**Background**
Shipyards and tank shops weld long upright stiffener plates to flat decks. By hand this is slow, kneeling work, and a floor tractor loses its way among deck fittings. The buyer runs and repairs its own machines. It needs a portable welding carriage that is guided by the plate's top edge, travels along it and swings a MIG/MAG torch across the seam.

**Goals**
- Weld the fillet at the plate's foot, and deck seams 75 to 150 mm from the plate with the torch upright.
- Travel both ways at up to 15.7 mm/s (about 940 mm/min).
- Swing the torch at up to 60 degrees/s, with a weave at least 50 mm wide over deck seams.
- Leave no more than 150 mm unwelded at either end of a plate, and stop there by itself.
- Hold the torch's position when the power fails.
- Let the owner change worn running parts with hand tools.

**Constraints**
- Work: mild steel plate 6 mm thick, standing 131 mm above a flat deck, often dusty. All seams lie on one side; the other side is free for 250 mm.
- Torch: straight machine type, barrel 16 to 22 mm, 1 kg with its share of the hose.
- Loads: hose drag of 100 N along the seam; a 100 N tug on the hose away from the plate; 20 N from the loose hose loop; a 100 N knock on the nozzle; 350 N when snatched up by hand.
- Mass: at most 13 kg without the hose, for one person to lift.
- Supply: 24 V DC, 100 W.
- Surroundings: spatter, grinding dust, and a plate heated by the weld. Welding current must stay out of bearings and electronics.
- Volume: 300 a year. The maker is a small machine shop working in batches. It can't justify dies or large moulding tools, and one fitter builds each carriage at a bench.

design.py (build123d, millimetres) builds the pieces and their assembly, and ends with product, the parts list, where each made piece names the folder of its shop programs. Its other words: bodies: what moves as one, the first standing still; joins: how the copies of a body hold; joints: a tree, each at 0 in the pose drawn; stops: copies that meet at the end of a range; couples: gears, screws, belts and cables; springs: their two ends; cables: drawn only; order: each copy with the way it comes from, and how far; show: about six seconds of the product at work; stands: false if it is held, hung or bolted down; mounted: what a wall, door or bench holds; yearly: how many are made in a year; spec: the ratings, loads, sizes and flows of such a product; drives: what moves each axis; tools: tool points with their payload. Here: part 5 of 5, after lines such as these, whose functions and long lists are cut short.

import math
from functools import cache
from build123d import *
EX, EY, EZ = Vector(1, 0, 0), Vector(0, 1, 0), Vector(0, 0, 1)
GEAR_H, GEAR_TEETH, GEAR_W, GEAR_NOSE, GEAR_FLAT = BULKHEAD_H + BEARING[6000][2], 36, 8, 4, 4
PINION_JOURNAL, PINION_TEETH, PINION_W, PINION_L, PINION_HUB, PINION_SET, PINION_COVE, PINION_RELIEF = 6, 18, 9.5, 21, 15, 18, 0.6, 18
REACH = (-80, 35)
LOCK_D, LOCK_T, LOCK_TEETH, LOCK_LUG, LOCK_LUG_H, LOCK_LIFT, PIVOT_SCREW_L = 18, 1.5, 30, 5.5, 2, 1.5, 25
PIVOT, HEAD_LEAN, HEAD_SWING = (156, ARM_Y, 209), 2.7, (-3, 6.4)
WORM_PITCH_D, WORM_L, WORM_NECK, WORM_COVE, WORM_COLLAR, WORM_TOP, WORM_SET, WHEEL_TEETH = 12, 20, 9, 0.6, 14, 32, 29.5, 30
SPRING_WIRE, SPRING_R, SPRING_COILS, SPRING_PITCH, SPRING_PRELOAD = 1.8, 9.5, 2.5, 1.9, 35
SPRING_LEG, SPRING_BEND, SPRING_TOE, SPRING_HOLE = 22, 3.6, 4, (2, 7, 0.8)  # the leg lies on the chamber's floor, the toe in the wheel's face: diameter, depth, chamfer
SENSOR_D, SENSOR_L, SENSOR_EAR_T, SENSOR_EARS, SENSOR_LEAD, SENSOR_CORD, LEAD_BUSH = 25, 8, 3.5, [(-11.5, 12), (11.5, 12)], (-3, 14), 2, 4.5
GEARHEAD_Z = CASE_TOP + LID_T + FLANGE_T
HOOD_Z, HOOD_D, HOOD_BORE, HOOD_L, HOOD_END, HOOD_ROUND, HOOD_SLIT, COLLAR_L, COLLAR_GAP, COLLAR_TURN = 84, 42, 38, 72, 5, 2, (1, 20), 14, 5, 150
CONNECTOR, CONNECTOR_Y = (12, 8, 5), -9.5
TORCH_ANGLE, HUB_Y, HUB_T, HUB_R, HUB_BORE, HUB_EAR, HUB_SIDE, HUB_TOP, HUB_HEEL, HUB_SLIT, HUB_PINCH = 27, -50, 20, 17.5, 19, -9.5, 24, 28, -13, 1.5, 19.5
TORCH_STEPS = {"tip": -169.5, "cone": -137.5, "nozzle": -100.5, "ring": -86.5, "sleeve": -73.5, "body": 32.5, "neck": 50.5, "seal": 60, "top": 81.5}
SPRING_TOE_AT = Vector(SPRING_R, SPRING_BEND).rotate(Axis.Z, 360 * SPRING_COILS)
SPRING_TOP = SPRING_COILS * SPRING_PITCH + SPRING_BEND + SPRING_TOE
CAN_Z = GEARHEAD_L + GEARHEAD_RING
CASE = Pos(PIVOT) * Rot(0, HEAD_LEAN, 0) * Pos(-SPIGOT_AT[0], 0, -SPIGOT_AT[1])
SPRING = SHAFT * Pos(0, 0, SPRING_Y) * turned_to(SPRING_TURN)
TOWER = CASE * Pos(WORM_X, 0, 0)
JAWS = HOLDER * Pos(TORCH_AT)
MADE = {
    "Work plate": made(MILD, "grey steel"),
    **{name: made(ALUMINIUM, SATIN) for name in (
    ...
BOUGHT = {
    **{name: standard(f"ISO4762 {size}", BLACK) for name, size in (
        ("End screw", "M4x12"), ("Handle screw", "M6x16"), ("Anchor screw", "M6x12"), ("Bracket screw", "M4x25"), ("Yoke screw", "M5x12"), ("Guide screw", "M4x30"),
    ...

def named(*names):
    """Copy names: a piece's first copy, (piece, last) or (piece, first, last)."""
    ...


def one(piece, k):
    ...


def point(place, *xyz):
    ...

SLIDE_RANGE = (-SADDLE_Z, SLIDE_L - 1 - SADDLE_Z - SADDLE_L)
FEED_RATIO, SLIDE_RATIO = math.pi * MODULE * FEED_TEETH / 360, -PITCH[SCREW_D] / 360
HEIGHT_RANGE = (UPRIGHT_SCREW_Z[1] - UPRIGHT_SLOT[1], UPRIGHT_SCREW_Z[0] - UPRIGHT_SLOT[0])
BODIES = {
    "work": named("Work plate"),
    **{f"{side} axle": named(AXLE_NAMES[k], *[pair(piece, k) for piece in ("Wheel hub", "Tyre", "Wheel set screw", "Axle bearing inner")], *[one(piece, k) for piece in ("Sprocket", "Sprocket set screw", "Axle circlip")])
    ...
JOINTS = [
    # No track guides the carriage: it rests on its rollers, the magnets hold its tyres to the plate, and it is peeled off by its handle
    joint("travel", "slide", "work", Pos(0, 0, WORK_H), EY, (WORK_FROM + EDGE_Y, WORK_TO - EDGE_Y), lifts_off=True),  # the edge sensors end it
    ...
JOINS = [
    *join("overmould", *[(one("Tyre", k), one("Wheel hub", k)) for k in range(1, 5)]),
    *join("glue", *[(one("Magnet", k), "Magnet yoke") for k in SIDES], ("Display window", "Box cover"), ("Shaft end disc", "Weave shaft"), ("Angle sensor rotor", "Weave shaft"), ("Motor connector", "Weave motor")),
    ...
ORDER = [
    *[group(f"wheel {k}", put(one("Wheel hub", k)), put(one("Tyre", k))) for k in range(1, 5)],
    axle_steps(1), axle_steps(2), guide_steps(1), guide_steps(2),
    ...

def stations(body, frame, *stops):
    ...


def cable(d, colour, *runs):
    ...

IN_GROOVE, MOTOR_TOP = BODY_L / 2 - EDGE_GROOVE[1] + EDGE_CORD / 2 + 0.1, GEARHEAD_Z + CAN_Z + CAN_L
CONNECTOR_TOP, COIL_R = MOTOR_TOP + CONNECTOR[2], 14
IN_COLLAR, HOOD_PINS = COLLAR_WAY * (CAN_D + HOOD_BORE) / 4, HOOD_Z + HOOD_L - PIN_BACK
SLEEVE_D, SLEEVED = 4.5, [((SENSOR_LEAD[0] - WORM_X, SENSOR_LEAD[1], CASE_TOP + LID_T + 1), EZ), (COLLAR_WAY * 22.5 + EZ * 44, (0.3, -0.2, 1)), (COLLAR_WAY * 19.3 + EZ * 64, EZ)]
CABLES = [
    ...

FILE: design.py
    # A five-core ribbon, coiled twice, lets the motor cover rise 100 mm: the connector is plugged in under its mouth.
    cable(1.2, "grey", stations("head lean", TOWER, ((0, CONNECTOR_Y - 2.5, CONNECTOR_TOP), EZ),
                                *[((EX * COIL_R).rotate(Axis.Z, 90 * k - 45) + EZ * (CONNECTOR_TOP + 8 + 0.6 * k), EY.rotate(Axis.Z, 90 * k - 45)) for k in range(8)], ((0, -4, HOOD_PINS + 1), EY))),
    cable(SENSOR_CORD, "black", stations("head lean", CASE, ((*SENSOR_LEAD, math.sqrt((SENSOR_D / 2) ** 2 - SENSOR_LEAD[0] ** 2)), EZ)),
          stations("head lean", TOWER, *SLEEVED, ((*list(IN_COLLAR * 1.03)[:2], GEARHEAD_Z + CAN_Z), EZ), ((IN_COLLAR.X, IN_COLLAR.Y, HOOD_Z), EZ), ((IN_COLLAR.X, IN_COLLAR.Y, MOTOR_TOP + 1), EZ),
                   ((-7, 0, CONNECTOR_TOP + 8), (1, -1.1, 0)), ((0, CONNECTOR_Y + 1.5, CONNECTOR_TOP), -EZ))),
    cable(SLEEVE_D, "black", stations("head lean", TOWER, *SLEEVED)),  # a sleeve keeps spatter off that lead
]

product = {
    "name": "Edge-guided magnetic welding carriage with pendulum oscillator",
    "yearly": 300,
    "pieces": {**{name: {"folder": name.lower().replace(" ", "_"), **piece} for name, piece in MADE.items()}, **BOUGHT},
    "bodies": BODIES,
    "joins": JOINS,
    "joints": JOINTS,
    "stops": [
        *[{"joint": "arm height", "at": end, "between": named("Upright", one("Upright screw", k))} for end, k in zip(HEIGHT_RANGE, (2, 1))],
        *[{"joint": "cable arm.slide", "at": end, "between": copies} for end, copies in ((0, named(("Toothed washer", 2))), (LOCK_LIFT, named("Lower link", "Link washer")))],
        *[{"joint": "arm reach", "at": end, "between": named("Cross arm", "Arm key")} for end in REACH],
        *[{"joint": "fine slide", "at": end, "between": named("Saddle", stop)} for end, stop in zip(SLIDE_RANGE, ("Slide cap", one("Screw bush", 2)))],
        *[{"joint": "head lean", "at": end - HEAD_LEAN, "between": named(piece, "Head plate")} for end, piece in zip(HEAD_SWING, ("Gearbox lid", "Gearbox"))],
    ],

    "springs": [{"copy": "Weave spring-1", "from": ["head lean", point(SPRING, SPRING_R, -SPRING_LEG, 0)], "to": ["weave", point(SPRING, *(SPRING_TOE_AT + EZ * SPRING_TOP))]}],
    "couples": [
        {"follows": "far axle", "drive": "travel", "friction": True, "between": named(one("Tyre", 3), "Work plate")},
        {"follows": "near axle", "drive": "far axle", "between": named("Sprocket", one("Sprocket", 2)), "belt": "Chain-1"},
        {"follows": "tension roller", "drive": "far axle", "between": named("Tension roller", one("Sprocket", 2)), "belt": "Chain-1"},
        {"follows": "travel motor", "drive": "far axle", "ratio": -GEAR_TEETH / PINION_TEETH, "between": named("Motor pinion", "Axle gear")},
        {"follows": "arm reach", "drive": "feed knob", "ratio": FEED_RATIO, "between": named("Cross arm", "Feed pinion")},
        {"follows": "fine slide", "drive": "slide knob", "ratio": SLIDE_RATIO, "between": named("Slide nut", "Slide screw")},
        {"follows": "worm", "drive": "weave", "ratio": WHEEL_TEETH, "between": named("Worm", "Worm wheel")},
    ],
    "drives": [  # neither has a brake: both worms lock themselves. The tyres' grip sets the travel's peak, the current limit the weave's.
        {"joint": "travel", "by": named("Travel motor", "Travel motor shaft"), "rated": 196, "peak": 250, "speed": 15.7, "brake": False},
        {"joint": "weave", "by": named("Weave motor", "Weave motor shaft"), "rated": 4, "peak": 6, "speed": 60, "brake": False},
    ],
    "tools": [{"on": "Torch nozzle-1", "at": point(JAWS, 0, 0, TORCH_STEPS["tip"]), "payload_kg": 1}],
    "cables": CABLES,
    "order": ORDER,
    "show": [
        # The fillet between plate and deck: the torch stands at 42 degrees, its tip 18 mm from the root, and weaves 8 mm wide. The lowest tyres run 37 mm above the root, where the plate stays under 150 C.
        {"move": {"feed knob": 13 / FEED_RATIO, "slide knob": 5 / SLIDE_RATIO, "arm height": -52, "torch angle": 15}, "seconds": 0.9},
        *[{"move": {"travel": 45 * k, "weave": (-1) ** k}, "seconds": 0.35, "steady": True} for k in range(1, 7)],
        # A seam in the deck, on the way back: the torch stands upright, its tip 15 mm over the deck, and weaves 46 mm wide with the arc's length within 1.2 mm.
        {"move": {"arm height": 0, "weave": 0}, "seconds": 0.4},
        {"move": {"torch angle": -TORCH_ANGLE}, "seconds": 0.5},
        *[{"move": {"travel": 45 * k, "weave": 6 * (-1) ** k}, "seconds": 0.35, "steady": True} for k in range(5, -1, -1)],
    ],
    "stands": False,
    "mounted": named("Work plate"),
    "spec": {
        "grams": 14400, "volts": 24, "watts": 100,  # watts: the outside supply's rating; the carriage draws 46
        "loads": [
            {"on": "Handle-1", "newtons": 350, "way": [0, 0, 1]},
            {"on": "Cable peg-1", "newtons": 20, "way": [0, 0, -1]},
            {"on": "Anchor screw-1", "newtons": 100, "way": [-1, 0, 0]},  # a tug on the hose
            {"on": "Anchor screw-1", "newtons": 100, "way": [0, -1, 0]},  # the hose's drag
            {"on": "Torch nozzle-1", "newtons": 100, "way": [1, 0, 0], "at": point(JAWS, 0, 0, TORCH_STEPS["cone"])},
        ],
    },
}
